**Background**

A consumer brand sells foam aircraft and small helicopters. It needs a micro digital servo, made under contract, that moves one control surface or swash plate link to a commanded angle. Owners fit it themselves, push horns on by hand, fly in damp air and land hard. Some will plug it into the wrong battery.

**Goals**

- 0.098 N m at stall and 750 degrees a second on 6 V, drawing no more than 2.8 W.
- A steady load of 0.33 kg on a 10 mm horn.
- Travel of 90 degrees each way, commanded by a pulse of 1 to 2 ms.
- Free play at the horn of no more than 1.5 degrees.
- Mass of 5.5 g, complete with a 200 mm lead.
- Factory cost of no more than 8 euros, for a shelf price of about 25.

**Constraints**

- 100,000 a year.
- The body drops into a cut-out of 19.9 by 8.7 mm, which has a relief for the lead at one end. Two 1.7 mm screws, 23.4 mm apart, hold it down.
- No more than 17 mm below the mounting face and 14 mm above it.
- It takes the common 15-tooth, 3.9 mm horn and its M2 screw. Fitting the horn may push down with 40 N, and the linkage may pull sideways with 9.8 N.
- The lead ends in a three-way plug for 0.64 mm square pins at 2.54 mm pitch.
- Supply is 4.8 to 6 V. A stall on a full two-cell lithium pack, 8.4 V, must not destroy the servo.
- The maker is a small precision moulding firm with its own electronics bench. It has no hob for teeth finer than module 0.3.

**Design reasoning**

**What the horn asks of the motor**

750 degrees a second is 125 rpm. The power limit allows 2.8 / 6 = 0.47 A at stall, so the winding is 13 ohm and draws 0.46 A. A 6 by 10 mm coreless motor with that winding runs at 45,000 rpm and stalls at about 0.57 mN m. Its light rotor also suits the constant small corrections of flight.

A ratio of 346 gives 45,000 / 346 = 130 rpm unloaded. If half the torque survives the gears, stall is 0.57 × 346 × 0.5 = 98 mN m. A run-in train loses less, and a full 8.4 V adds 40%, so I size teeth, pins and stop for 165 mN m.

**Standing the motor up in a 19.9 mm slot**

The motor could lie along the body beside the position sensor. Motor, 6.3 mm sensor and two 0.8 mm end walls take 17.9 mm, which leaves 2.0 mm in the cut-out. The motor's nose, a grip on its shaft and a narrow tooth face need 2.65 mm. So the motor stands upright at one end, under a deck, with the sensor under the output at the other. The gears lie above the deck and the circuit board lies flat below the motor. This puts 14.7 mm below the mounting face and 11.9 mm above it.

**Five meshes, because the body is narrow**

Four equal meshes would need wheels of about 39 teeth on 9-tooth pinions. At module 0.2 such a wheel is 8.0 mm over its tips, which leaves 0.2 mm a side in an 8.4 mm body for wall and clearance together. Five meshes bring the widest wheel down to 7.24 mm: 27, 32 and 35 teeth at module 0.2, then 26 and 26 at module 0.25, all driven by 9-tooth pinions. The pinions are shifted outward by 0.55 modules; below 0.47 a 9-tooth gear is undercut.

The train folds back and forth between two shaft lines 4.4 mm apart. The first gear carries its pinion below its wheel, so its wheel shares a level with the third gear's. That saves one storey of 1.3 mm. Its shaft also stands 0.5 mm off the row. On the row, the wheel's tips would pass less than 0.1 mm from the case screw opposite.

**Steel teeth without a fine hob**

At 165 mN m the last mesh carries 165 / 3.27 = 50 N. With a form factor of 0.3, the tooth root sees 50 / (1.9 × 0.25 × 0.3) = 350 MPa. That rules out plastic. Hardened 42CrMo4 and 420 yield above 900 MPa, so they bear it; wear and fatigue are to be tested.

Light aluminium wheels pressed on steel pinions would save mass, but those teeth need a fine hob. At module 0.3, the finest that can be hobbed here, the 35-tooth wheel would be 10.9 mm across. So each compound gear is one metal injection moulding in 42CrMo4, reamed and hardened. One piece also saves a pressing operation, which helps the cost. The lower faces of the second, third and fourth gears are cored to recover some mass.

The motor's own pinion carries only 0.57 / 0.9 = 0.6 N, so it is moulded in PA6. The output gear is stainless 420, because its spline stands in the weather.

**Pins held at both ends**

The first, second and fourth gears run on bought 0.8 mm hardened pins. The long pin sees 32 N from the last mesh, 5.2 mm above the pad that holds it. Held only in the deck, it would bend at 32 × 5.2 / 0.05 = 3,300 MPa. With a socket in the top cover as well, the moment is 32 × 1.3 × 5.2 / 6.5 = 33 N mm, and the stress is 660 MPa, or 1,100 at 165 mN m; the hardened pin yields above 1,500. The nylon socket bears 26 / (0.8 × 0.95) = 34 MPa, or 57 at 165 mN m. Damp PA6 yields at about 45, so before release pin and socket must overlap by more than 1.2 mm.

**An output shaft that protects its sensor**

A potentiometer is cheap and sits on the output's own line. A magnetic sensor would need another board there, and the output would still want a lower bearing. Here the potentiometer's 1.2 mm hardened shaft runs in a bored pedestal of the deck and is that bearing. The third gear spins freely on the same shaft.

A ball bearing at the top would cost more than the load justifies. In a stall, the linkage's pull and the tooth force together put about 37 N on the upper journal, or 37 / (3.9 × 0.6) = 16 MPa; at 165 mN m the horn's pull grows too, and it is 62 N and 27 MPa. A moulded collar in glass-filled PBT, which crushes at 130 MPa, takes it, and the same collar holds the end stops.

An acetal insert joins the output gear to the sensor shaft's flats without play. When a horn is pushed on, 40 N goes through this insert and the third gear's hub into the pedestal, at 29 MPa on the acetal and 15 MPa on the nylon. The sensor's shaft keeps clear of that path.

**Stops beyond the command**

A lug on the output gear meets the ends of a pocket in the collar at 95 degrees each way. At stall it presses with 98 / 2.43 / 0.6 = 67 MPa. With the output at the bottom of its end play, the overlap falls from 0.8 to 0.7 mm and the pressure rises to 77 MPa.

**Three mouldings for the case**

Motor and sensor enter the deck from below and gears from above, so the case has a middle and two covers. All three are PA6 in straight-pull moulds with half a degree of draft. PA6 fills the thin walls: 0.28 mm outside the middle's screw holes, 0.33 mm beside the third gear and 0.39 mm beside the motor. The pedestal's and collar's bores need closer sizes than ordinary moulding holds, so their core pins are lapped after the first shots.

Two 1 by 16 mm screws pass from the bottom cover through the middle and bite 2.3 mm into the top cover.

**Board and lead**

The motor's pins and the sensor's legs are soldered straight into the 17.6 by 6.5 mm board, so the lead is the only cable. It leaves through a notch 0.65 mm high, which pinches its 0.8 mm thickness and keeps pulls off the solder. No wire crosses a moving joint.

**Assembly and service**

1. Press the pinion on the motor; solder motor, sensor and lead to the board in a jig.
2. Push this unit into the middle case from below and bond motor and sensor.
3. Press in both pins, then fit the second, first, third and fourth gears in that order.
4. Press the insert into the output gear and fit it over the centred sensor shaft. Grease the teeth.
5. Press the collar into the top cover and fit the cover.
6. Fit the bottom cover, both screws and the labels.

The labels stop short of the upper seam, so the gears can be reached by drawing the screws. The bonded motor and sensor are not replaceable.

**Check against the brief**

- Stall torque, 0.098 N m: calculated with an assumed efficiency; to be tested.
- Speed, 750 degrees a second: 780 unloaded, before friction; to be tested.
- Power: not shown yet, and nothing to spare. At full duty the motor alone would take 6² / 13 = 2.77 W, and the board's 10 mA adds 0.06 W, which is 1% too much. So the firmware, which is still to be written, must cap the duty at 99.4%, which gives 2.77 × 0.994² + 0.06 = 2.80 W and leaves 0.57 × 346 × 0.5 × 0.994 = 98 mN m at stall. Neither has any margin for the winding's tolerance, so both are to be tested on motors from each end of it, and the motors sorted by resistance if either fails.
- Steady load: 0.033 N m, a third of stall; heating to be tested.
- Travel: the mechanism allows 95 degrees each way. Response to the pulse is to be tested, as the firmware is not written.
- Free play: tooth backlash is 0.55 degrees, and bearing play brings it to an estimated 1.25; to be tested.
- Mass: missed. It is 5.5 g without the lead's cores and about 6.1 g with them, before the board's components and solder. One-piece steel gears are the price of having no fine hob. Aluminium wheels on steel pinions, from an outside gear maker, would replace about 80 mm³ of steel and save 80 × (7.8 − 2.8) / 1000 = 0.4 g, which is less than the excess. Before release the buyer must accept the mass, or more has to come out elsewhere. The model below still has the one-piece steel gears and no mass taken out elsewhere.
- Cut-out and screws: met, 19.6 by 8.6 mm over the labels, with 1.9 mm holes at 23.4 mm.
- Height: met, 14.7 mm below and 11.9 mm above.
- Horn and plug: met, 15 teeth on 3.9 mm, M2, and a 2.54 mm plug.
- Horn push and side pull: the bearings take each at the pressures above, as acetal yields at about 65 MPa and damp PA6 at 45. Both together, and the bending that the insert passes to the sensor's shaft, are to be tested.
- Stall at 8.4 V: to be tested. The firmware must hold the motor's mean voltage to 6 V and cut back after half a second. Without it, the stop can reach 130 MPa, where the collar crushes.
- Supply, 4.8 to 6 V: at 4.8 V the 3.3 V regulator has 1.5 V of headroom; running there is to be tested.
- Hard landings: not shown. The blow that comes back through the horn has to be worked out against the 165 mN m that the teeth are sized for, then drop-tested.
- Damp air: to be tested. There are no seals, and swollen nylon spreads the shafts; I estimate that the contact ratio falls from 1.38 to 1.1.
- Cost: not costed; quotes at 100,000 a year have to show it within 8 euros before release. Moulded bearings, one-piece gears, straight-pull moulds and two screws serve it.

Both screws stand in the motor's half, so the covers are located but not clamped at the lead end. With the servo held by its ears, the horn push pulls the nearer screw with 40 × 15.5 / 7.8 = 79 N. Whether its thread holds and that seam stays shut is also to be tested; if not, the lead end needs a screw.

design.py (build123d, millimetres) builds the pieces and their assembly, and ends with product, the parts list, where each made piece names the folder of its shop programs. Its other words: bodies: what moves as one, the first standing still; joins: how the copies of a body hold; joints: a tree, each at 0 in the pose drawn; stops: copies that meet at the end of a range; couples: gears, screws, belts and cables; cables: drawn only; order: each copy with the way it comes from, and how far; show: about six seconds of the product at work; stands: false if it is held, hung or bolted down; mounted: what a wall, door or bench holds; yearly: how many are made in a year; spec: the ratings, loads, sizes and flows of such a product; drives: what moves each axis; tools: tool points with their payload.

FILE: design.py
"""Micro digital servo of the 5 g class: coreless motor, five spur meshes, potentiometer feedback."""
import math

from build123d import *


# Case
LENGTH, WIDTH, HEIGHT = 19.6, 8.4, 23.7
SEAM_Z, DECK_Z, ROOF_Z = 7.0, 14.7, 19.7
CORNER_R, EDGE_R = 0.4, 0.2
DRAFT = 0.5
WALL, ROOF_T = 0.8, 0.6
ROOM_R = 2.6  # inside corners, which leave columns for pegs and screws
DIMPLE_D, DIMPLE_DEEP, PIP_D, PIP_H = 1.4, 0.15, 0.4, 0.1  # gate marks in roof and floor
LEAD_IN, FUNNEL = 0.1, 0.3
PLAY = 0.1  # between mouldings

# Top cover
SLOPE_X, SLOPE_Z = -6.5, 17.7
EAR_SPAN, EAR_T, EAR_PITCH, EAR_HOLE = 27.4, 1.0, 23.4, 1.9
TOWER_D, TOWER_Z, RING_D, SMALL_R = 8.0, 23.3, 5.1, 0.15
LOBE_R, LOBE_Z = 2.3, 22.2
BOSS_D, BOSS_B_Z, BOSS_C_Z = 1.8, 20.4, 23.0
ROOF_DIMPLE_X = -5.3
GEAR_ROOM = 0.13  # beyond the tips of the teeth
LOBE_WALL = 0.7
SADDLE_R = 1.0  # half boss that keeps gear 1 down
SOCKET_SLOT = 0.12  # the short pin's; it lies along the line of centres, where gear 1's two meshes push against each other with under 1 N

# Pegs and screws
CORNER_X, RIM_Y = 8.9, 3.3
CORNER_PEGS = [(-CORNER_X, RIM_Y), (CORNER_X, RIM_Y), (CORNER_X, -RIM_Y)]
SIDE_PEG = (-0.9, -3.4)
PEG_HOLE, PEG_D, PEG_L = 0.8, 0.65, 0.9
DIAMOND_PEGS, DIAMOND_D, DIAMOND_SPAN = CORNER_PEGS[::2], 0.78, 1.1  # these two set the top cover across, and the long pin sets it along
CORNER_SCREW, SIDE_SCREW = (-CORNER_X, -RIM_Y), (-2.0, RIM_Y)
SCREWS = [CORNER_SCREW, SIDE_SCREW]
SCREW_D, SCREW_L, SCREW_PITCH, SCREW_THREAD = 1.0, 16, 0.4, 4
HEAD_D, HEAD_H = 1.7, 0.8
NOTCH_W, NOTCH_DEEP = 1.9, 1.0
SCREW_HOLE, PILOT_HOLE, COLUMN_D = 1.1, 0.8, 2.1

# Gear train: 20 degree involute teeth, 346 to 1
# The contact ratio is 1.38 as drawn, 1.25 with the running play taken up, and 1.1 when damp has also lengthened the nylon's centres by 0.03.
FINE, COARSE = 0.2, 0.25  # modules
PRESSURE_ANGLE = 20
THINNING = {FINE: 0.015, COARSE: 0.01}  # off each tooth: 0.55 degrees of backlash at the output
TOOTH_DEPTH, ROOT_FILLET = 2.25, 0.3  # in modules, like shifts and addenda
PINION_TEETH = 9
FINE_PINION = dict(module=FINE, teeth=PINION_TEETH, shift=0.55, addendum=0.85)
COARSE_PINION = {**FINE_PINION, "module": COARSE}
WHEEL_1, WHEEL_2, WHEEL_3 = (dict(module=FINE, teeth=teeth, shift=-0.55, addendum=1.15) for teeth in (27, 32, 35))
WHEEL_4 = OUTPUT_WHEEL = dict(module=COARSE, teeth=26, shift=-0.45, addendum=1.15)
THIN_FACE, WIDE_FACE, OUTPUT_FACE = 0.8, 1.2, 2.0
HUB_D, THRUST_HUB_D, HUB_H = 1.4, 1.8, 0.1  # keep the ends of the teeth from rubbing
WEB_HUB_D, WEB_RIM = 2.4, 0.45  # the wheels are cored from below

# Shaft lines: A motor, B gear 1, C gears 2 and 4, D gear 3 and output
A_TO_B, B_TO_C, C_TO_D, B_ASIDE = 3.6, 4.1, 4.4, 0.5
B_ANGLE, A_ANGLE = math.asin(B_ASIDE / B_TO_C), math.asin(B_ASIDE / A_TO_B)
D = (5.7, 0)
C = (D[0] - C_TO_D, 0)
B = (C[0] - B_TO_C * math.cos(B_ANGLE), -B_ASIDE)
A = (B[0] - A_TO_B * math.cos(A_ANGLE), 0)

# Levels of the train; each wheel's is its underside. Wheels that pass each other stay 0.2 apart at the ends of their play.
END_PLAY, TOP_PLAY = 0.05, 0.1  # under each gear, and over the last one of a line
PINION_1_Z, WHEEL_1_Z, HUB_1_Z = 14.85, 16.3, 17.3
WHEEL_2_Z, WHEEL_3_Z, WHEEL_4_Z, OUTPUT_Z = 15.0, 16.3, 17.6, 19.2
OUTPUT_TOP = OUTPUT_Z + OUTPUT_FACE
PIN_D, PIN_B_L, PIN_B_Z, PIN_C_L, PIN_C_Z = 0.8, 6, 13.7, 10, 12.5
PIN_GRIP, PIN_PLAY, PIN_HEADROOM, RUNNING_PLAY = 0.02, 0.01, 0.15, 0.02

# Output gear; the spline takes the 15-tooth 3.9 mm micro servo horn and its M2 screw
SPLINE_D, SPLINE_TEETH, SPLINE_L, SPLINE_Z = 3.9, 15, 2.3, 26.6
FLUTE_W, FLUTE_FLOOR, FLUTE_DEEP = 0.55, 0.12, 0.22
NECK_D, NECK_L, SPLINE_CHAMFER = 3.4, 0.4, 0.3
HORN_THREAD, HORN_THREAD_L, TAP_DRILL, TAP_DRILL_L = 2.0, 3.0, 1.6, 4.0
JOURNAL_D, JOURNAL_PLAY, SHOULDER_D = SPLINE_D, 0.03, 4.0  # the ground journal runs in the collar, at 16 MPa in a stall
LUG_R, LUG_H, LUG_ANGLE = 2.8, 0.9, 15  # stop lug
TRAVEL, OVERTRAVEL = 90, 5  # commanded each way from the centre, and on to the stop
INSERT_D, INSERT_FLATS, INSERT_L, INSERT_GRIP = 2.8, 2.5, 2.9, 0.03
STUB_W, STUB_ROOM = 0.9, 0.4  # grooves in its pocket that clear the stub of its gate

# Output collar, pressed into the tower against its ceiling
COLLAR_D, COLLAR_T, COLLAR_Z, COLLAR_GRIP = 7.0, 1.5, OUTPUT_TOP + TOP_PLAY, 0.05
KEY_ANGLES, KEY_W, KEY_DEEP, KEY_PLAY = (155, 205), 1.1, 0.9, 0.04
GATE_R, GATE_D, GATE_DEEP = 2.6, 0.8, 0.4  # dimple between the keyways

# Deck
DECK_T = 1.0
RECESS_D, RECESS_DEEP, PEDESTAL_D = 6.9, 0.3, 3.4
PIN_BOSS_D, THRUST_D = 2.2, 1.8
POT_POCKET_Z, POT_POCKET_WALL = 11.6, 0.6
GLUE_GAP = 0.04

# Motor and potentiometer
MOTOR_D, MOTOR_L, MOTOR_Z = 6, 10, DECK_Z - DECK_T
MOTOR_SHAFT, NOSE_D, NOSE_H = 0.8, 3.0, 0.8
MOTOR_PINION_Z, MOTOR_PINION_HUB, MOTOR_PINION_HUB_D, MOTOR_PINION_TOP = 14.8, 0.9, 2.4, 17.6
MOTOR_CAP_D, MOTOR_CAP_H = 5.6, 0.5  # the plastic end cap keeps the can off the board
MOTOR_PINS, MOTOR_PIN_D = [(-1.0, -1.4), (-1.0, 1.4)], 0.5  # off centre, so the motor fits one way only
KNURL_D, KNURL_L, KNURL_RIDGES = 0.86, 2.0, 8
POT_D, POT_H, POT_SHAFT, POT_FLATS, POT_KEY = 6.3, 2.6, 1.2, 0.9, 0.9
POT_FLATS_Z, POT_SHAFT_Z, POT_END_FLOAT = 18.9, 21.8, 0.2  # shoulder and tip stay clear when the output is pushed down
POT_LEG_X, POT_LEG = -1.8, (0.25, 0.55)

# Board, lead, plug and labels
BOARD_L, BOARD_W, BOARD_T, BOARD_NOTCH_R = 17.6, 6.5, 0.6, 1.25
BOARD_Z = MOTOR_Z - MOTOR_L - BOARD_T  # it lies against the motor's end cap
LEDGE_X, LEDGE_W, LEDGE_OUT = (-6.0, C[0], 6.0), 0.9, 0.55
HOLE_PITCH, HOLE_D, PINS_OUT = 1.4, 0.7, 0.5
MOTOR_HOLES = [(A[0] + x, y) for x, y in MOTOR_PINS]
POT_HOLES = [(D[0] + POT_LEG_X, k * HOLE_PITCH) for k in (-1, 0, 1)]
LEAD_HOLES = [(5.8, k * HOLE_PITCH) for k in (-1, 0, 1)]
LEAD_D = 0.8
LEAD_NOTCH_W, LEAD_NOTCH_H = 2.6, 0.65  # pinches the lead by a fifth, depth
COIL_X, COIL_R, COIL_TURNS = 30.5, 9.5, 2.75
PLUG_L, PLUG_W, PLUG_T, PLUG_PITCH = 14, 7.9, 2.6, 2.54  # JR servo plug for 0.64 square pins
CRIMP_X = 2
LABEL_T = 0.1
FRONT_LABEL = dict(long=18.0, high=8.2, corner=0.1, x=0.3, z=10.1)
BACK_LABEL = dict(long=16.0, high=9.4, corner=0.5, x=0.5, z=9.9)

LOW = (Align.CENTER, Align.CENTER, Align.MIN)
HIGH = (Align.CENTER, Align.CENTER, Align.MAX)
LEAN = math.tan(math.radians(DRAFT))


def level(z):
    return Plane.XY.offset(z)


def discs(z, places, d):
    """A sketch of equal circles at height z."""
    with BuildSketch(level(z)) as sketch:
        with Locations(*places):
            Circle(d / 2)
    return sketch.sketch


def drafted(at, d, small_z, large_z):
    """A round post or pocket with draft, d across at small_z and wider toward large_z."""
    high = abs(large_z - small_z)
    radii = (d / 2, d / 2 + high * LEAN) if large_z > small_z else (d / 2 + high * LEAN, d / 2)
    with BuildPart() as cone:
        with Locations((*at, min(small_z, large_z))):
            Cone(*radii, high, align=LOW)
    return cone.part


def funnel(at, d, z, wider, deep):
    """The lead-in of a bore of diameter d whose mouth looks down at z."""
    with BuildPart() as cone:
        with Locations((*at, z)):
            Cone(d / 2 + wider, d / 2, deep, align=LOW)
    return cone.part


def flatted(z, d, flats):
    """A sketch of a circle with two flats, at height z."""
    with BuildSketch(level(z)) as sketch:
        Circle(d / 2)
        Rectangle(2 * d, flats, mode=Mode.INTERSECT)
    return sketch.sketch


def tip_d(gear):
    return gear["module"] * (gear["teeth"] + 2 * (gear["shift"] + gear["addendum"]))


def root_d(gear):
    return tip_d(gear) - 2 * TOOTH_DEPTH * gear["module"]


def gear_outline(gear, z=0):
    """Involute spur teeth with rounded roots at height z, the first on +x."""
    module, teeth, alpha = gear["module"], gear["teeth"], math.radians(PRESSURE_ANGLE)
    pitch_r, root_r, tip_r = module * teeth / 2, root_d(gear) / 2, tip_d(gear) / 2
    base_r = pitch_r * math.cos(alpha)
    thickness = module * (math.pi / 2 + 2 * gear["shift"] * math.tan(alpha)) - THINNING[module]
    blend = ROOT_FILLET * module
    blend_angle = math.asin(blend / (root_r + blend))

    def half_angle(r):
        rolled = math.acos(min(base_r / r, 1))
        return thickness / (2 * pitch_r) + math.tan(alpha) - alpha - math.tan(rolled) + rolled

    def polar(r, angle):
        return r * math.cos(angle), r * math.sin(angle)

    radii = [base_r + (tip_r - base_r) * share for share in (0, 0.1, 0.3, 0.6, 1)]
    foot_angle = half_angle(base_r) + blend_angle
    with BuildLine() as tooth:
        flanks = {side: [polar(r, side * half_angle(r)) for r in radii] for side in (-1, 1)}
        for side, flank in flanks.items():
            Spline(flank)
            stem = Line(flank[0], polar((root_r + blend) * math.cos(blend_angle), side * half_angle(base_r)))
            TangentArc(stem @ 1, polar(root_r, side * foot_angle), tangent=stem % 1)
        ThreePointArc(flanks[-1][-1], (tip_r, 0), flanks[1][-1])
        ThreePointArc(polar(root_r, foot_angle), polar(root_r, math.pi / teeth), polar(root_r, 2 * math.pi / teeth - foot_angle))
    with BuildSketch(level(z)) as outline:
        make_face([edge.rotate(Axis.Z, k * 360 / teeth) for k in range(teeth) for edge in tooth.edges()])
    return outline.sketch


def pear(z, small_r, large_r):
    """A circle on line C and one on line D, joined by their tangents."""
    slant = math.asin((large_r - small_r) / C_TO_D)
    with BuildSketch(level(z)) as sketch:
        with BuildLine():
            ends = {(at, side): (at[0] - r * math.sin(slant), side * r * math.cos(slant)) for at, r in ((C, small_r), (D, large_r)) for side in (-1, 1)}
            ThreePointArc(ends[C, 1], (C[0] - small_r, 0), ends[C, -1])
            Line(ends[C, -1], ends[D, -1])
            ThreePointArc(ends[D, -1], (D[0] + large_r, 0), ends[D, 1])
            Line(ends[D, 1], ends[C, 1])
        make_face()
    return sketch.sketch


def dimple(x, z, way):
    """A shallow dish with a pip in its middle, in a face at z that looks up (1) or down (-1)."""
    floor, pip = z - way * DIMPLE_DEEP, z - way * (DIMPLE_DEEP - PIP_H)
    with BuildPart() as dish:
        with BuildSketch(Plane.XZ):
            Polygon((x, z), (x, pip), (x + PIP_D / 3, pip), (x + PIP_D / 2, floor), (x + DIMPLE_D / 4, floor), (x + DIMPLE_D / 2, z), align=None)
        revolve(axis=Axis((x, 0, 0), (0, 0, 1)))
    return dish.part


def peg(way, d=PEG_D):
    """A locating peg with a lead-in, standing on z = 0, up (1) or down (-1)."""
    with BuildPart() as pin:
        Cylinder(d / 2, PEG_L, align=LOW if way > 0 else HIGH)
        chamfer(pin.faces().sort_by(Axis.Z)[-1 if way > 0 else 0].edges(), SMALL_R)
    return pin.part


def diamond_peg():
    """A close peg, pointing down, that bears only toward +y and -y."""
    with BuildPart() as pin:
        add(peg(-1, DIAMOND_D))
        with BuildSketch():
            Polygon((PEG_D / 2, 0), (0, DIAMOND_SPAN / 2), (-PEG_D / 2, 0), (0, -DIAMOND_SPAN / 2), align=None)
        extrude(amount=-PEG_L, mode=Mode.INTERSECT)
    return pin.part


def key_rib():
    """A rib on the +x side of the collar's seat, from the collar's underside up; its lower end tapers to find the keyway."""
    half = (KEY_W - KEY_PLAY) / 2
    with BuildPart() as rib:
        with BuildSketch(Plane.YZ.offset(COLLAR_D / 2 - KEY_DEEP + KEY_PLAY)):
            side = [(half - FUNNEL, LEAD_IN), (half, LEAD_IN + FUNNEL), (half, COLLAR_T)]
            Polygon(*side, *[(-y, z) for y, z in side[::-1]], align=None)
        extrude(amount=KEY_DEEP + PLAY)
    return rib.part


def top_cover_skin():
    with BuildPart() as skin:
        with BuildSketch(level(DECK_Z)):
            RectangleRounded(LENGTH, WIDTH, CORNER_R)
        extrude(amount=ROOF_Z - DECK_Z, taper=DRAFT)
        # slope over the motor
        with BuildSketch(Plane.XZ):
            Polygon((SLOPE_X, ROOF_Z), (-LENGTH / 2, ROOF_Z), (-LENGTH / 2, SLOPE_Z), align=None)
        extrude(amount=WIDTH, both=True, mode=Mode.SUBTRACT)
        fillet([e for e in skin.edges() if e.bounding_box().min.Z > SLOPE_Z - 0.1 and abs(e.center().X - SLOPE_X) > 0.01], EDGE_R)
        # mounting ears
        with BuildPart():
            with BuildSketch(level(DECK_Z)):
                SlotOverall(EAR_SPAN, WIDTH)
            extrude(amount=EAR_T, taper=DRAFT)
            fillet(edges().group_by(Axis.Z)[-1], SMALL_R)
        # tower with its ring, lobe and the bosses over the pins
        foot = ROOF_Z - 2 * EDGE_R
        for outline, top in ((pear(foot, LOBE_R, TOWER_D / 2 - 0.05), LOBE_Z), (discs(foot, [D], TOWER_D), TOWER_Z), (discs(foot, [D], RING_D), HEIGHT),
                             (discs(foot, [B], BOSS_D), BOSS_B_Z), (discs(foot, [C], BOSS_D), BOSS_C_Z)):
            with BuildPart():
                extrude(outline, amount=top - foot, dir=(0, 0, 1), taper=DRAFT)
                fillet(edges().group_by(Axis.Z)[-1], EDGE_R)
        add(dimple(ROOF_DIMPLE_X, ROOF_Z, 1), mode=Mode.SUBTRACT)
        # the ring's bore, with a rounded mouth
        with Locations((*D, HEIGHT)):
            Hole((JOURNAL_D + PLAY) / 2, HEIGHT - COLLAR_Z - COLLAR_T)
        fillet(skin.edges().group_by(Axis.Z)[-1].sort_by(SortBy.RADIUS)[0], SMALL_R)
    return skin.part


def make_top_cover():
    ceiling = ROOF_Z - ROOF_T
    seat_d = COLLAR_D - COLLAR_GRIP
    with BuildPart() as cover:
        add(top_cover_skin())
        # gear room, its ceiling following the slope
        with BuildPart(mode=Mode.SUBTRACT):
            with BuildSketch(level(DECK_Z)):
                RectangleRounded(LENGTH - 2 * WALL, WIDTH - 2 * WALL, ROOM_R)
            extrude(amount=ceiling - DECK_Z, taper=DRAFT)
            with BuildSketch(Plane.XZ):
                Polygon((SLOPE_X + WALL / 2, ceiling), (-LENGTH / 2, ceiling), (-LENGTH / 2, SLOPE_Z - WALL), align=None)
            extrude(amount=WIDTH, both=True, mode=Mode.SUBTRACT)
            for at in (SIDE_SCREW, SIDE_PEG):
                add(drafted(at, COLUMN_D, DECK_Z, ceiling), mode=Mode.SUBTRACT)
            with BuildSketch(level(ceiling)):
                with Locations(B):
                    Circle(SADDLE_R)
                    Rectangle(2 * SADDLE_R, 2 * SADDLE_R, align=(Align.MIN, Align.CENTER), mode=Mode.SUBTRACT)
            extrude(amount=HUB_1_Z + TOP_PLAY - ceiling, mode=Mode.SUBTRACT)
        # reliefs for the wheels
        for at, wheel, top in ((B, WHEEL_1, WHEEL_1_Z + THIN_FACE + TOP_PLAY + GEAR_ROOM), (C, WHEEL_4, WHEEL_4_Z + WIDE_FACE + TOP_PLAY + GEAR_ROOM),
                               (D, WHEEL_3, WHEEL_3_Z + THIN_FACE + END_PLAY + TOP_PLAY + GEAR_ROOM), (D, OUTPUT_WHEEL, COLLAR_Z)):
            add(drafted(at, tip_d(wheel) + 2 * GEAR_ROOM, top, DECK_Z), mode=Mode.SUBTRACT)
        extrude(pear(ceiling, LOBE_R - LOBE_WALL, TOWER_D / 2 - LOBE_WALL), amount=COLLAR_Z - ceiling, dir=(0, 0, 1), taper=DRAFT, mode=Mode.SUBTRACT)
        # the collar's seat and the ribs that key it
        with BuildPart(mode=Mode.SUBTRACT):
            extrude(discs(COLLAR_Z, [D], seat_d), amount=COLLAR_T)
            add(funnel(D, seat_d, COLLAR_Z, COLLAR_GRIP, FUNNEL))
            with Locations(*[Location((*D, COLLAR_Z), angle) for angle in KEY_ANGLES]):
                add(key_rib(), mode=Mode.SUBTRACT)
        with Locations(*[(side * EAR_PITCH / 2, 0, DECK_Z + EAR_T) for side in (-1, 1)]):
            Hole(EAR_HOLE / 2, EAR_T)
        # pin sockets, screw pilots and pegs
        with BuildSketch(level(DECK_Z)):
            with Locations(B):
                SlotCenterToCenter(SOCKET_SLOT, PIN_D + PIN_PLAY)
        extrude(amount=PIN_B_Z + PIN_B_L + PIN_HEADROOM - DECK_Z, mode=Mode.SUBTRACT)
        extrude(discs(DECK_Z, [C], PIN_D + PIN_PLAY), amount=PIN_C_Z + PIN_C_L + PIN_HEADROOM - DECK_Z, mode=Mode.SUBTRACT)
        for at, mouth in ((B, HUB_1_Z + TOP_PLAY), (C, COLLAR_Z)):
            add(funnel(at, PIN_D, mouth, SMALL_R, SMALL_R), mode=Mode.SUBTRACT)
        extrude(discs(DECK_Z, SCREWS, PILOT_HOLE), amount=NOTCH_DEEP + SCREW_L + 0.5 - DECK_Z, mode=Mode.SUBTRACT)
        for at in (*CORNER_PEGS, SIDE_PEG):
            with Locations((*at, DECK_Z)):
                add(diamond_peg() if at in DIAMOND_PEGS else peg(-1))
    return cover.part


def middle_case_skin():
    with BuildPart() as skin:
        with BuildSketch(level(SEAM_Z)):
            RectangleRounded(LENGTH, WIDTH, CORNER_R)
        extrude(amount=DECK_Z - SEAM_Z, taper=DRAFT)
        # the pedestal is the lower bearing of the output line and takes its thrust; wheel 2 runs in a recess cut through its side
        add(drafted(D, PEDESTAL_D, WHEEL_3_Z - END_PLAY, DECK_Z))
        extrude(discs(DECK_Z - RECESS_DEEP, [C], RECESS_D), amount=WHEEL_3_Z - DECK_Z + RECESS_DEEP, mode=Mode.SUBTRACT)
        # thrust pads and pin holes
        for at, d, pad, floor in ((B, HUB_D, PINION_1_Z, PIN_B_Z), (C, THRUST_D, WHEEL_2_Z, PIN_C_Z)):
            with Locations((*at, pad - END_PLAY)):
                Cylinder(d / 2, pad - END_PLAY - DECK_Z + RECESS_DEEP, align=HIGH)
                CounterSinkHole((PIN_D - PIN_GRIP) / 2, PIN_D / 2 + LEAD_IN, pad - END_PLAY - floor, 90)
        with Locations((*SIDE_PEG, DECK_Z)):
            Hole(PEG_HOLE / 2, PEG_L + 0.2)
    return skin.part


def make_middle_case():
    with BuildPart() as case:
        add(middle_case_skin())
        # room for the potentiometer, less what stands in it
        with BuildPart(mode=Mode.SUBTRACT):
            with BuildSketch(level(SEAM_Z)):
                RectangleRounded(LENGTH - 2 * WALL, WIDTH - 2 * WALL, ROOM_R)
                with Locations((A[0] + MOTOR_D / 2 + WALL, 0)):
                    Rectangle(LENGTH, WIDTH, align=(Align.MAX, Align.CENTER), mode=Mode.SUBTRACT)
            extrude(amount=MOTOR_Z - SEAM_Z, taper=DRAFT)
            fillet(edges().group_by(Axis.Z)[-1], EDGE_R)
            for at, d, end in ((SIDE_SCREW, COLUMN_D, SEAM_Z), (B, PIN_BOSS_D, PIN_B_Z - WALL), (C, PIN_BOSS_D, POT_POCKET_Z), (SIDE_PEG, COLUMN_D, MOTOR_Z - WALL),
                               (D, POT_D + PLAY + 2 * POT_POCKET_WALL, POT_POCKET_Z)):
                add(drafted(at, d, end, MOTOR_Z), mode=Mode.SUBTRACT)
        # the potentiometer's keyed pocket
        with BuildPart(mode=Mode.SUBTRACT):
            add(drafted(D, POT_D + PLAY, MOTOR_Z, POT_POCKET_Z))
            with Locations((D[0] - POT_D / 2, 0, MOTOR_Z)):
                Box(POT_KEY - PLAY, POT_KEY - PLAY, POT_H, align=HIGH, mode=Mode.SUBTRACT)
        # motor pocket
        with BuildPart(mode=Mode.SUBTRACT):
            add(drafted(A, MOTOR_D + GLUE_GAP, MOTOR_Z, SEAM_Z))
            fillet(edges().group_by(Axis.Z)[-1], 0.3)
        extrude(discs(MOTOR_Z, [A], NOSE_D + GLUE_GAP), amount=DECK_T, mode=Mode.SUBTRACT)
        # bore for the potentiometer's shaft
        extrude(discs(MOTOR_Z, [D], POT_SHAFT + RUNNING_PLAY), amount=WHEEL_3_Z - MOTOR_Z, mode=Mode.SUBTRACT)
        add(funnel(D, POT_SHAFT + RUNNING_PLAY, MOTOR_Z, FUNNEL, FUNNEL), mode=Mode.SUBTRACT)
        extrude(discs(SEAM_Z, SCREWS, SCREW_HOLE), amount=DECK_Z - SEAM_Z, mode=Mode.SUBTRACT)
        extrude(discs(SEAM_Z, CORNER_PEGS, PEG_HOLE), amount=DECK_Z - SEAM_Z, mode=Mode.SUBTRACT)
    return case.part


def bottom_cover_skin():
    with BuildPart() as skin:
        with BuildSketch(level(SEAM_Z)):
            RectangleRounded(LENGTH, WIDTH, CORNER_R)
        extrude(amount=-SEAM_Z, taper=DRAFT)
        fillet(skin.edges().group_by(Axis.Z)[0], EDGE_R / 2)
        # open notches for the screw heads
        with BuildSketch():
            with Locations((SIDE_SCREW[0], SIDE_SCREW[1] + NOTCH_W / 2)):
                SlotOverall(2 * NOTCH_W, NOTCH_W, rotation=90)
            with Locations((CORNER_SCREW[0] - NOTCH_W / 2, CORNER_SCREW[1] - NOTCH_W / 2)):
                RectangleRounded(2 * NOTCH_W, 2 * NOTCH_W, NOTCH_W / 2)
        extrude(amount=NOTCH_DEEP, mode=Mode.SUBTRACT)
        add(dimple(0, 0, -1), mode=Mode.SUBTRACT)
    return skin.part


def make_bottom_cover():
    with BuildPart() as cover:
        add(bottom_cover_skin())
        # room for the board, less the screws' seats and the ledges that back the board up
        with BuildPart(mode=Mode.SUBTRACT):
            with BuildSketch(level(SEAM_Z)):
                RectangleRounded(LENGTH - 2 * WALL, WIDTH - 2 * WALL, ROOM_R)
            extrude(amount=WALL - SEAM_Z, taper=DRAFT)
            fillet(edges().group_by(Axis.Z)[0], EDGE_R)
            add(drafted(SIDE_SCREW, COLUMN_D, SEAM_Z, WALL), mode=Mode.SUBTRACT)
            extrude(discs(WALL, SCREWS, NOTCH_W + 0.9), amount=2 * NOTCH_DEEP - WALL, mode=Mode.SUBTRACT)
            with Locations(*[(x, side * (WIDTH / 2 - WALL), WALL) for x in LEDGE_X for side in (-1, 1)]):
                Box(LEDGE_W, 2 * LEDGE_OUT, BOARD_Z - PLAY - WALL, align=LOW, mode=Mode.SUBTRACT)
        # relief for the motor's tail
        tail = MOTOR_Z - MOTOR_L - 0.3
        add(drafted(A, MOTOR_D + PLAY, tail, SEAM_Z), mode=Mode.SUBTRACT)
        with Locations((LENGTH / 2, 0, SEAM_Z)):
            Box(4 * WALL, LEAD_NOTCH_W, LEAD_NOTCH_H, align=HIGH, mode=Mode.SUBTRACT)
        extrude(discs(NOTCH_DEEP, SCREWS, SCREW_HOLE), amount=SEAM_Z, mode=Mode.SUBTRACT)
        with Locations(*[(*at, SEAM_Z) for at in CORNER_PEGS]):
            add(peg(1))
    return cover.part


# Compound gears, from the wheel's underside: where the pinion's teeth begin and end, where the hub ends, and how deep the wheel is cored
TOP_2, TOP_3, TOP_4 = WHEEL_4_Z - END_PLAY - WHEEL_2_Z, OUTPUT_Z - END_PLAY - WHEEL_3_Z, OUTPUT_TOP - WHEEL_4_Z
GEAR_1 = dict(wheel=WHEEL_1, face=THIN_FACE, pinion=FINE_PINION, toothed=(PINION_1_Z - WHEEL_1_Z, 0), top=HUB_1_Z - WHEEL_1_Z, hub_d=HUB_D, shaft=PIN_D, cored=0)
GEAR_2 = dict(wheel=WHEEL_2, face=THIN_FACE, pinion=FINE_PINION, toothed=(THIN_FACE, TOP_2 - HUB_H), top=TOP_2, hub_d=HUB_D, shaft=PIN_D, cored=THIN_FACE / 2)
GEAR_3 = dict(wheel=WHEEL_3, face=THIN_FACE, pinion=COARSE_PINION, toothed=(THIN_FACE, TOP_3 - HUB_H), top=TOP_3, hub_d=THRUST_HUB_D, shaft=POT_SHAFT, cored=THIN_FACE / 2)
GEAR_4 = dict(wheel=WHEEL_4, face=WIDE_FACE, pinion=COARSE_PINION, toothed=(WIDE_FACE, TOP_4 - HUB_H), top=TOP_4, hub_d=HUB_D, shaft=PIN_D, cored=WIDE_FACE / 2)


def gear_skin(gear):
    """Wheel, pinion and hub in one piece."""
    start, end = gear["toothed"]
    with BuildPart() as skin:
        extrude(gear_outline(gear["wheel"]), amount=gear["face"])
        extrude(gear_outline(gear["pinion"], start), amount=end - start)
        Cylinder(gear["hub_d"] / 2, gear["top"], align=LOW)
    return skin.part


def compound_gear(gear):
    bore, foot = gear["shaft"] + RUNNING_PLAY, min(gear["toothed"][0], 0)
    with BuildPart() as part:
        add(gear_skin(gear))
        if gear["cored"]:
            with BuildSketch():
                Circle(root_d(gear["wheel"]) / 2 - WEB_RIM)
                Circle(WEB_HUB_D / 2, mode=Mode.SUBTRACT)
            extrude(amount=gear["cored"], mode=Mode.SUBTRACT)
        Hole(bore / 2)
        add(funnel((0, 0), bore, foot, LEAD_IN, LEAD_IN), mode=Mode.SUBTRACT)
    return part.part


def make_gear_1():
    return compound_gear(GEAR_1)


def make_gear_2():
    return compound_gear(GEAR_2)


def make_gear_3():
    return compound_gear(GEAR_3)


def make_gear_4():
    return compound_gear(GEAR_4)


def make_motor_pinion():
    with BuildPart() as gear:
        extrude(gear_outline(FINE_PINION), amount=MOTOR_PINION_TOP - MOTOR_PINION_Z)
        Cylinder(MOTOR_PINION_HUB_D / 2, MOTOR_PINION_HUB, align=LOW)
        with Locations(-Plane.XY):
            CounterSinkHole((MOTOR_SHAFT - PIN_GRIP) / 2, MOTOR_SHAFT / 2 + LEAD_IN, counter_sink_angle=90)
    return gear.part


def sector(r, high, half_angle):
    """A slice of a disc about +x, standing on z = 0."""
    with BuildPart() as part:
        with BuildSketch(Plane.XZ.rotated((0, 0, -half_angle))):
            Rectangle(r, high, align=(Align.MIN, Align.MIN))
        revolve(axis=Axis.Z, revolution_arc=2 * half_angle)
    return part.part


def output_blank():
    top = SPLINE_Z - OUTPUT_Z
    with BuildPart() as blank:
        # spline
        with BuildSketch(level(top)):
            Circle(SPLINE_D / 2)
            with PolarLocations(SPLINE_D / 2, SPLINE_TEETH):
                Polygon((0, -FLUTE_W / 2), (0, FLUTE_W / 2), (-FLUTE_DEEP, FLUTE_FLOOR / 2), (-FLUTE_DEEP, -FLUTE_FLOOR / 2), align=None, mode=Mode.SUBTRACT)
        extrude(amount=-SPLINE_L)
        with Locations((0, 0, top)):
            Cone(SPLINE_D / 2 - SPLINE_CHAMFER + SPLINE_L, SPLINE_D / 2 - SPLINE_CHAMFER, SPLINE_L, align=HIGH, mode=Mode.INTERSECT)
        # journal, with stock for grinding, and wheel
        Cylinder(SHOULDER_D / 2, top - SPLINE_L, align=LOW)
        extrude(gear_outline(OUTPUT_WHEEL), amount=OUTPUT_FACE)
        # stop lug, on the teeth that never mesh
        add(sector(LUG_R, OUTPUT_FACE + LUG_H, LUG_ANGLE))
    return blank.part


def insert_pocket():
    with BuildPart() as pocket:
        extrude(flatted(0, INSERT_D - INSERT_GRIP, INSERT_FLATS + PLAY / 2), amount=INSERT_L)
        Box(STUB_W, INSERT_FLATS + 2 * STUB_ROOM, OUTPUT_FACE, align=LOW)
    return pocket.part


def make_output_gear():
    top = SPLINE_Z - OUTPUT_Z
    with BuildPart() as gear:
        add(output_blank())
        for d, start, long in ((JOURNAL_D, OUTPUT_FACE + LUG_H, top - SPLINE_L - OUTPUT_FACE - LUG_H), (NECK_D, top - SPLINE_L - NECK_L, NECK_L)):
            with BuildSketch(level(start)):
                Circle(SPLINE_D)
                Circle(d / 2, mode=Mode.SUBTRACT)
            extrude(amount=long, mode=Mode.SUBTRACT)
        with Locations((0, 0, top)):
            CounterSinkHole(HORN_THREAD / 2, HORN_THREAD / 2 + LEAD_IN, HORN_THREAD_L, 90)
            Hole(TAP_DRILL / 2, TAP_DRILL_L)
        add(insert_pocket(), mode=Mode.SUBTRACT)
    return gear.part


def output_insert_skin():
    with BuildPart() as skin:
        extrude(flatted(0, INSERT_D, INSERT_FLATS), amount=INSERT_L)
        for end in (Plane.XY, -level(INSERT_L)):  # a lead-in at each end
            with Locations(end):
                Cone(INSERT_D / 2 - FUNNEL, INSERT_D / 2 - FUNNEL + INSERT_L, INSERT_L, align=LOW, mode=Mode.INTERSECT)
    return skin.part


def make_output_insert():
    """Grips the flats of the potentiometer's shaft, dry and without play; its underside is the output's thrust face"""
    with BuildPart() as insert:
        add(output_insert_skin())
        extrude(flatted(0, POT_SHAFT, POT_FLATS - PIN_GRIP), amount=INSERT_L, mode=Mode.SUBTRACT)
    return insert.part


def output_collar_skin():
    with BuildPart() as skin:
        Cylinder(COLLAR_D / 2, COLLAR_T, align=LOW)
        fillet(skin.edges().group_by(Axis.Z)[-1], FUNNEL)
        for angle in KEY_ANGLES:
            with PolarLocations(COLLAR_D / 2, 1, angle):
                Box(2 * KEY_DEEP, KEY_W, COLLAR_T, align=LOW, mode=Mode.SUBTRACT)  # keyway
        extrude(discs(COLLAR_T, [(-GATE_R, 0)], GATE_D), amount=-GATE_DEEP, mode=Mode.SUBTRACT)
    return skin.part


def make_output_collar():
    with BuildPart() as collar:
        add(output_collar_skin())
        Hole((JOURNAL_D + JOURNAL_PLAY) / 2)
        # room for the journal's shoulder and the stop lug's way
        Cylinder((SHOULDER_D + PLAY) / 2, LUG_H, align=LOW, mode=Mode.SUBTRACT)
        add(sector(LUG_R + PLAY, LUG_H, TRAVEL + OVERTRAVEL + LUG_ANGLE), mode=Mode.SUBTRACT)
    return collar.part


def make_board():
    with BuildPart() as board:
        with BuildSketch():
            RectangleRounded(BOARD_L, BOARD_W, ROOM_R)
            with Locations(SIDE_SCREW):
                Circle(BOARD_NOTCH_R, mode=Mode.SUBTRACT)
            with Locations(*MOTOR_HOLES, *POT_HOLES, *LEAD_HOLES):
                Circle(HOLE_D / 2, mode=Mode.SUBTRACT)
        extrude(amount=BOARD_T)
    return board.part


def label(long, high, corner, x, z):
    with BuildPart() as film:
        with BuildSketch():
            RectangleRounded(long, high, corner)
        extrude(amount=LABEL_T)
    return film.part


def make_front_label():
    return label(**FRONT_LABEL)


def make_back_label():
    return label(**BACK_LABEL)


def make_motor_can():
    with BuildPart() as can:
        Cylinder(MOTOR_D / 2, MOTOR_L - MOTOR_CAP_H, align=HIGH)
        fillet(can.edges().group_by(Axis.Z)[-1], 0.4)
        extrude(discs(-MOTOR_L, [(0, 0)], MOTOR_CAP_D), amount=MOTOR_CAP_H)
        Cylinder(NOSE_D / 2, NOSE_H, align=LOW)
        fillet(can.edges().group_by(Axis.Z)[-1], EDGE_R)
        Cylinder(1.0, NOSE_H + 0.15, align=LOW)  # front bearing
        extrude(discs(-MOTOR_L, MOTOR_PINS, MOTOR_PIN_D), amount=-BOARD_T - PINS_OUT)  # solder pins
        extrude(discs(1.5 - MOTOR_L, [(0, 0)], MOTOR_SHAFT + 0.04), amount=MOTOR_L, mode=Mode.SUBTRACT)
    return can.part


def make_motor_shaft():
    with BuildPart() as shaft:
        extrude(discs(1.55 - MOTOR_L, [(0, 0)], MOTOR_SHAFT), amount=MOTOR_PINION_TOP + 0.15 - MOTOR_Z + MOTOR_L - 1.55)
        chamfer(shaft.edges().group_by(Axis.Z)[-1], LEAD_IN)
        with BuildSketch(level(MOTOR_PINION_TOP - MOTOR_Z - EDGE_R)):  # straight knurl
            with PolarLocations(MOTOR_SHAFT / 2 - LEAD_IN, KNURL_RIDGES):
                RegularPolygon((KNURL_D - MOTOR_SHAFT) / 2 + LEAD_IN, 4)
        extrude(amount=-KNURL_L)
    return shaft.part


def make_pot_body():
    with BuildPart() as body:
        Cylinder(POT_D / 2, POT_H, align=HIGH)
        chamfer(body.edges().group_by(Axis.Z)[-1], EDGE_R)
        with Locations((-POT_D / 2, 0, 0)):
            Box(1.0, POT_KEY, POT_H, align=HIGH, mode=Mode.SUBTRACT)
        with Locations(*[(POT_LEG_X, y, -POT_H) for _, y in POT_HOLES]):
            Box(*POT_LEG, MOTOR_Z - POT_H - BOARD_Z + PINS_OUT, align=HIGH)  # solder legs
        extrude(discs(0.5 - POT_H - POT_END_FLOAT, [(0, 0)], POT_SHAFT + 0.04), amount=POT_H, mode=Mode.SUBTRACT)
    return body.part


def make_pot_shaft():
    with BuildPart() as shaft:
        extrude(discs(0.5 - POT_H, [(0, 0)], POT_SHAFT), amount=POT_SHAFT_Z - MOTOR_Z + POT_H - 0.5)
        chamfer(shaft.edges().group_by(Axis.Z)[-1], EDGE_R)
        with Locations(*[(0, side * (POT_FLATS + POT_SHAFT) / 2, POT_FLATS_Z - MOTOR_Z) for side in (-1, 1)]):
            Box(2 * POT_SHAFT, POT_SHAFT, POT_SHAFT_Z - POT_FLATS_Z, align=LOW, mode=Mode.SUBTRACT)
    return shaft.part


def dowel(length):
    with BuildPart() as pin:
        Cylinder(PIN_D / 2, length, align=LOW)
        chamfer(pin.edges().filter_by(GeomType.CIRCLE), LEAD_IN)
    return pin.part


def make_short_pin():
    return dowel(PIN_B_L)


def make_long_pin():
    return dowel(PIN_C_L)


def make_case_screw():
    with BuildPart() as screw:
        Cylinder(HEAD_D / 2, HEAD_H, align=LOW)
        fillet(screw.edges().group_by(Axis.Z)[-1], 0.45)
        Cylinder(SCREW_D / 2, SCREW_L, align=HIGH)
        chamfer(screw.edges().group_by(Axis.Z)[0], 0.3)
        for turn in (0, 90):  # cross recess
            with BuildSketch(Plane.XZ.rotated((0, 0, turn))):
                Polygon((-0.6, HEAD_H), (-0.15, 0.2), (0.15, 0.2), (0.6, HEAD_H), align=None)
            extrude(amount=0.13, both=True, mode=Mode.SUBTRACT)
    return screw.part


def make_plug_housing():
    """Along +x from the wire end, lying on z = 0."""
    with BuildPart() as plug:
        Box(PLUG_L, PLUG_W, PLUG_T, align=(Align.MIN, Align.CENTER, Align.MIN))
        chamfer(plug.edges().filter_by(Axis.X).group_by(Axis.Z)[0], 0.6)  # keys
        with Locations(*[(0, k * PLUG_PITCH, PLUG_T / 2) for k in (-1, 0, 1)]):
            Box(PLUG_L - 0.8, 1.7, 1.7, align=(Align.MIN, Align.CENTER, Align.CENTER), mode=Mode.SUBTRACT)
            Box(PLUG_L, 1.0, 1.0, align=(Align.MIN, Align.CENTER, Align.CENTER), mode=Mode.SUBTRACT)
        with Locations(*[(8.5, k * PLUG_PITCH, PLUG_T) for k in (-1, 0, 1)]):
            Box(2.5, 1.5, 1.0, mode=Mode.SUBTRACT)  # latch windows
    return plug.part


def make_plug_contact():
    with BuildPart() as contact:
        Box(PLUG_L - 2.8, 1.7, 1.7, align=(Align.MIN, Align.CENTER, Align.CENTER))
        with Locations((3, 0, 0)):
            Box(PLUG_L, 1.3, 1.3, align=(Align.MIN, Align.CENTER, Align.CENTER), mode=Mode.SUBTRACT)
    return contact.part


def on_line(at, z, turn=0, flip=False):
    return Pos(*at, z) * Rot(0, 0, turn) * Rot(180 * flip, 0, 0)


def on_side(sheet, side):
    """A label lies on the middle case's drafted wall."""
    return Pos(sheet["x"], side * (WIDTH / 2 - (sheet["z"] - SEAM_Z) * LEAN), sheet["z"]) * Rot(-side * (90 - DRAFT), 0, 0)


def meshed(pinion_at, wheel_at, wheel, wheel_turn):
    """The turn of a pinion at which its teeth stand in the wheel's gaps."""
    way = math.degrees(math.atan2(wheel_at[1] - pinion_at[1], wheel_at[0] - pinion_at[0]))
    return (way - (wheel_turn - way - 180 - 180 / wheel["teeth"]) * wheel["teeth"] / PINION_TEETH) % (360 / PINION_TEETH)


TURN_4 = meshed(C, D, OUTPUT_WHEEL, 0)
TURN_3 = meshed(D, C, WHEEL_4, TURN_4)
TURN_2 = meshed(C, D, WHEEL_3, TURN_3)
TURN_1 = meshed(B, C, WHEEL_2, TURN_2)
MOTOR_TURN = meshed(A, B, WHEEL_1, TURN_1)
PLUG_AT = Pos(COIL_X - COIL_R, PLUG_L / 2, 0) * Rot(0, 0, -90)


def lead_way(k):
    """One core of the 200 mm lead: up from the board, out through the notch, down a loose coil and into the plug."""
    x, y = LEAD_HOLES[k + 1]
    exit_z, aside, steps = SEAM_Z - LEAD_NOTCH_H / 2, k * LEAD_D, round(COIL_TURNS * 8)
    way = [((x, y, BOARD_Z + BOARD_T), (0, 0, 1)), ((LENGTH / 2 - WALL, aside, exit_z), (1, 0, 0)), ((LENGTH / 2 + 1, aside, exit_z), (1, 0, 0))]
    for step in range(steps):
        turn, r = step * math.pi / 4, COIL_R - aside
        way.append(((COIL_X + r * math.sin(turn), COIL_R - r * math.cos(turn), exit_z + (PLUG_T / 2 - exit_z) * (step / steps) ** 1.5), (math.cos(turn), math.sin(turn), 0)))
    return way + [((COIL_X - COIL_R + k * PLUG_PITCH, PLUG_L / 2 - along, PLUG_T / 2), (0, -1, 0)) for along in (0, CRIMP_X)]


def cable(d, colour, way):
    return {"d": d, "finish": f"{colour} plastic", "through": [["case", list(at), list(heading)] for at, heading in way]}

if __name__ == "__main__":
    screw, contact = make_case_screw(), make_plug_contact()
    assembly = Compound(children=[
        Location() * make_middle_case(),  # Middle case-1
        Location() * make_top_cover(),  # Top cover-1
        Location() * make_bottom_cover(),  # Bottom cover-1
        *[on_line(at, NOTCH_DEEP, 20, flip=True) * screw for at in SCREWS],  # Case screw
        on_line(A, MOTOR_Z) * make_motor_can(),  # Motor can-1
        on_line(A, MOTOR_Z) * make_motor_shaft(),  # Motor shaft-1
        on_line(A, MOTOR_PINION_Z, MOTOR_TURN) * make_motor_pinion(),  # Motor pinion-1
        on_line(B, PIN_B_Z) * make_short_pin(),  # Short gear pin-1
        on_line(C, PIN_C_Z) * make_long_pin(),  # Long gear pin-1
        on_line(B, WHEEL_1_Z, TURN_1) * make_gear_1(),  # First gear-1
        on_line(C, WHEEL_2_Z, TURN_2) * make_gear_2(),  # Second gear-1
        on_line(D, WHEEL_3_Z, TURN_3) * make_gear_3(),  # Third gear-1
        on_line(C, WHEEL_4_Z, TURN_4) * make_gear_4(),  # Fourth gear-1
        on_line(D, OUTPUT_Z) * make_output_gear(),  # Output gear-1
        on_line(D, OUTPUT_Z) * make_output_insert(),  # Output insert-1
        on_line(D, COLLAR_Z) * make_output_collar(),  # Output collar-1
        on_line(D, MOTOR_Z) * make_pot_body(),  # Potentiometer body-1
        on_line(D, MOTOR_Z) * make_pot_shaft(),  # Potentiometer shaft-1
        Pos(0, 0, BOARD_Z) * make_board(),  # Control board-1
        on_side(FRONT_LABEL, -1) * make_front_label(),  # Front label-1
        on_side(BACK_LABEL, 1) * make_back_label(),  # Back label-1
        PLUG_AT * make_plug_housing(),  # Plug housing-1
        *[PLUG_AT * Pos(CRIMP_X, k * PLUG_PITCH, PLUG_T / 2) * contact for k in (-1, 0, 1)],  # Plug contact
    ])

MOTOR = "coreless motor 6 x 10 with solder pins, knurled shaft 0.8, 6 V, 45000 rpm, 13 ohm, stall 0.46 A"
POT = "servo potentiometer 6.3 mm on three legs, 5k linear, 270 deg, hardened flatted shaft 1.2"
PLUG = "JR servo plug, 3 way, 2.54 mm pitch, 3 A, crimped on a 200 mm lead of 30 AWG"
NYLON = "PA6"  # fills the walls of 0.3 to 0.4 beside the gears and the motor, and the pinion's teeth
COLLAR_PLASTIC = "PBT-GF30"  # it crushes at 130 MPa; the stop lug, which no command reaches, presses with 67 MPa at stall and 113 at HARD_STALL
INSERT_PLASTIC = "acetal (POM)"
GEAR_METAL, OUTPUT_METAL = "alloy steel 42CrMo4", "stainless steel 420"
UP, DOWN = [0, 0, 1], [0, 0, -1]
STALL = 0.098  # N m at 6 V: 0.57 mN m at the motor through a train of efficiency 0.5; a run-in train (0.9 a mesh) gives 0.116
HARD_STALL = 0.165  # N m with a run-in train at 8.4 V and full duty; teeth, pins and stop are sized for it
STOP = TRAVEL + OVERTRAVEL


def made(name, material, finish):
    return {name: {"folder": name.lower().replace(" ", "_"), "material": material, "finish": finish}}


def hinge(name, at, z):
    return {"name": name, "type": "hinge", "on": "case", "moves": name, "at": [*at, z], "axis": UP}


def mesh(fast, slow, pinion_copy, wheel_copy, gear):
    return {"follows": fast, "drive": slow, "ratio": -gear["teeth"] / PINION_TEETH, "between": [pinion_copy, wheel_copy]}


product = {
    "name": "Micro digital servo, 5 g class, metal gears",
    "yearly": 100000,
    "pieces": {
        **made("Top cover", NYLON, "white plastic"),
        **made("Middle case", NYLON, "white plastic"),
        **made("Bottom cover", NYLON, "white plastic"),
        **made("Motor pinion", NYLON, "white plastic"),
        **made("First gear", GEAR_METAL, "steel"),
        **made("Second gear", GEAR_METAL, "steel"),
        **made("Third gear", GEAR_METAL, "steel"),
        **made("Fourth gear", GEAR_METAL, "steel"),
        **made("Output gear", OUTPUT_METAL, "stainless steel"),
        **made("Output insert", INSERT_PLASTIC, "white plastic"),
        **made("Output collar", COLLAR_PLASTIC, "#c9c8ce plastic"),
        **made("Control board", "FR4", "green plastic"),
        **made("Front label", "PET", "black plastic"),
        **made("Back label", "PET", "black plastic"),
        "Case screw": {"bought": "cross-head thread-forming screw for plastics 1 x 16", "material": "steel, nickel plated", "finish": "nickel", "grams": 0.1,
                       "threads": [{"male": True, "d": SCREW_D, "pitch": -SCREW_PITCH, "from": [0, 0, SCREW_THREAD - SCREW_L], "to": [0, 0, -SCREW_L]}]},
        "Short gear pin": {"bought": "hardened dowel pin 0.8 x 6, ground steel", "material": "hardened steel", "finish": "steel", "grams": 0.024},
        "Long gear pin": {"bought": "hardened dowel pin 0.8 x 10, ground steel", "material": "hardened steel", "finish": "steel", "grams": 0.04},
        "Motor can": {"bought": MOTOR, "material": "steel, nickel plated", "finish": "nickel", "grams": 1.2},
        "Motor shaft": {"bought": MOTOR, "material": "stainless steel", "finish": "steel", "grams": 0.05},
        "Potentiometer body": {"bought": POT, "material": "PBT", "finish": "black plastic", "grams": 0.22},
        "Potentiometer shaft": {"bought": POT, "material": "hardened stainless steel", "finish": "steel", "grams": 0.08},
        "Plug housing": {"bought": PLUG, "material": "PA6", "finish": "black plastic", "grams": 0.2},
        "Plug contact": {"bought": PLUG, "material": "brass, gold flash", "finish": "gold", "grams": 0.04},
    },
    "bodies": {
        "case": ["Middle case-1"],
        "output": ["Output gear-1", "Output insert-1", "Potentiometer shaft-1"],
        "fourth gear": ["Fourth gear-1"],
        "third gear": ["Third gear-1"],
        "second gear": ["Second gear-1"],
        "first gear": ["First gear-1"],
        "rotor": ["Motor shaft-1", "Motor pinion-1"],
    },
    "joins": [
        ["Motor can-1", "Middle case-1", "glue"],
        ["Potentiometer body-1", "Middle case-1", "glue"],
        ["Motor can-1", "Control board-1", "solder"],
        ["Potentiometer body-1", "Control board-1", "solder"],
        ["Motor pinion-1", "Motor shaft-1", "press"],
        # the pins are a light fit, and are kept by the blind holes at both of their ends
        ["Short gear pin-1", "Middle case-1", "press"],
        ["Long gear pin-1", "Middle case-1", "press"],
        ["Output collar-1", "Top cover-1", "press"],
        ["Output insert-1", "Output gear-1", "press"],
        # a light push fit; a push on the spline goes by the insert and the third gear's hub into the deck's pedestal, within the end float of the potentiometer's shaft
        ["Output insert-1", "Potentiometer shaft-1", "press"],
        # each label also sticks to the bottom cover, across the seam
        ["Front label-1", "Middle case-1", "glue"],
        ["Back label-1", "Middle case-1", "glue"],
    ],
    "joints": [
        {**hinge("output", D, OUTPUT_TOP), "range": [-STOP, STOP]},
        hinge("fourth gear", C, WHEEL_4_Z),
        hinge("third gear", D, WHEEL_3_Z),  # it spins on the potentiometer's shaft, which itself turns with the output
        hinge("second gear", C, WHEEL_2_Z),
        hinge("first gear", B, WHEEL_1_Z),
        hinge("rotor", A, MOTOR_Z),
    ],
    "stops": [{"joint": "output", "at": end, "between": ["Output gear-1", "Output collar-1"]} for end in (-STOP, STOP)],
    "couples": [
        mesh("fourth gear", "output", "Fourth gear-1", "Output gear-1", OUTPUT_WHEEL),
        mesh("third gear", "fourth gear", "Third gear-1", "Fourth gear-1", WHEEL_4),
        mesh("second gear", "third gear", "Second gear-1", "Third gear-1", WHEEL_3),
        mesh("first gear", "second gear", "First gear-1", "Second gear-1", WHEEL_2),
        mesh("rotor", "first gear", "Motor pinion-1", "First gear-1", WHEEL_1),
    ],
    "drives": [{"joint": "output", "by": ["Motor can-1", "Motor shaft-1"], "rated": 0.033, "peak": STALL, "speed": 750, "brake": False}],
    "tools": [{"on": "Output gear-1", "at": [*D, SPLINE_Z], "payload_kg": 0.33}],  # a third of the stall load; it acts 10 mm out, on the user's horn
    # Rails: V+, 4.8 to 6 V and 0.46 A at stall (8.4 V and 0.65 A at most), from the receiver by the red and brown cores to J1; 3.3 V, 10 mA, from regulator U2.
    # Motor: bridge Q1 to Q6 on V+ (1.7 A; drive, brake and coast, interlocked so that no state shorts a leg), by the motor's two pins in M1.
    # Potentiometer: 3.3 V, wiper and ground by its three legs in RV1, read by controller U1, which also reads V+ through R2 and R3.
    # Command: a pulse of 1 to 2 ms on the orange core, through R1 to U1. There is no holding brake or stop button: cutting V+ removes the torque.
    # U1's firmware has to close the position loop within TRAVEL, give the bridge its dead time, hold the motor's mean voltage to 6 V, and fall to a third of that after half a second of stall; it isn't written here
    "cables": [cable(LEAD_D, colour, lead_way(k)) for k, colour in ((-1, "#4a2418"), (0, "#c81e14"), (1, "#f08a1c"))],
    "order": [
        {"put": ["Middle case-1"]},
        {"group": "motor", "steps": [{"put": ["Motor can-1", "Motor shaft-1"]}, {"put": ["Motor pinion-1"], "from": UP, "travel": 4}]},
        # motor, potentiometer and lead are soldered to the board in a jig, outside the case, and go in as one unit
        {"group": "drive unit", "steps": [{"put": ["Control board-1"]}, {"put": ["@motor"], "from": UP, "travel": 4},
                                          {"put": ["Potentiometer body-1", "Potentiometer shaft-1"], "from": UP, "travel": 4}]},
        {"put": ["@drive unit"], "from": DOWN, "travel": 20},
        {"put": ["Short gear pin-1", "Long gear pin-1"], "from": UP, "travel": 10},
        {"put": ["Second gear-1"], "from": UP, "travel": 9},
        {"put": ["First gear-1"], "from": UP, "travel": 9},
        {"put": ["Third gear-1"], "from": UP, "travel": 7},
        {"put": ["Fourth gear-1"], "from": UP, "travel": 6},
        {"group": "output gear", "steps": [{"put": ["Output gear-1"]}, {"put": ["Output insert-1"], "from": DOWN, "travel": 4}]},
        {"put": ["@output gear"], "from": UP, "travel": 5},
        {"group": "top cover", "steps": [{"put": ["Top cover-1"]}, {"put": ["Output collar-1"], "from": DOWN, "travel": 10}]},
        {"put": ["@top cover"], "from": UP, "travel": 14},  # with the output anywhere between its stops
        {"put": ["Bottom cover-1"], "from": DOWN, "travel": 8},
        {"put": ["Case screw-1", "Case screw-2"], "from": DOWN, "travel": 18},
        {"put": ["Front label-1"], "from": [0, -1, 0], "travel": 5},
        {"put": ["Back label-1"], "from": [0, 1, 0], "travel": 5},
        {"put": ["Plug housing-1", "Plug contact-1", "Plug contact-2", "Plug contact-3"], "from": UP, "travel": 10},  # it comes crimped on the lead, which goes in with the board
    ],
    "show": [
        {"move": {"output": 60}, "seconds": 1},
        {"move": {"output": -60}, "seconds": 1.5},
        {"move": {"output": TRAVEL}, "seconds": 1.5},
        {"move": {"output": -TRAVEL}, "seconds": 1.5},
        {"move": {"output": 0}, "seconds": 1},
    ],
    "stands": False,
    "mounted": ["Top cover-1"],  # screwed down by its ears
    "spec": {"grams": 5.5, "volts": 6, "watts": 2.8, "mates": [["Output gear-1", "M2"]],
             "loads": [{"joint": "output", "newton_metres": HARD_STALL}, {"on": "Output gear-1", "newtons": 9.8, "way": [0, 1, 0], "at": [*D, SPLINE_Z]},
                       {"on": "Output gear-1", "newtons": 40, "way": DOWN, "at": [*D, SPLINE_Z]}]},  # the last one fits a horn
}
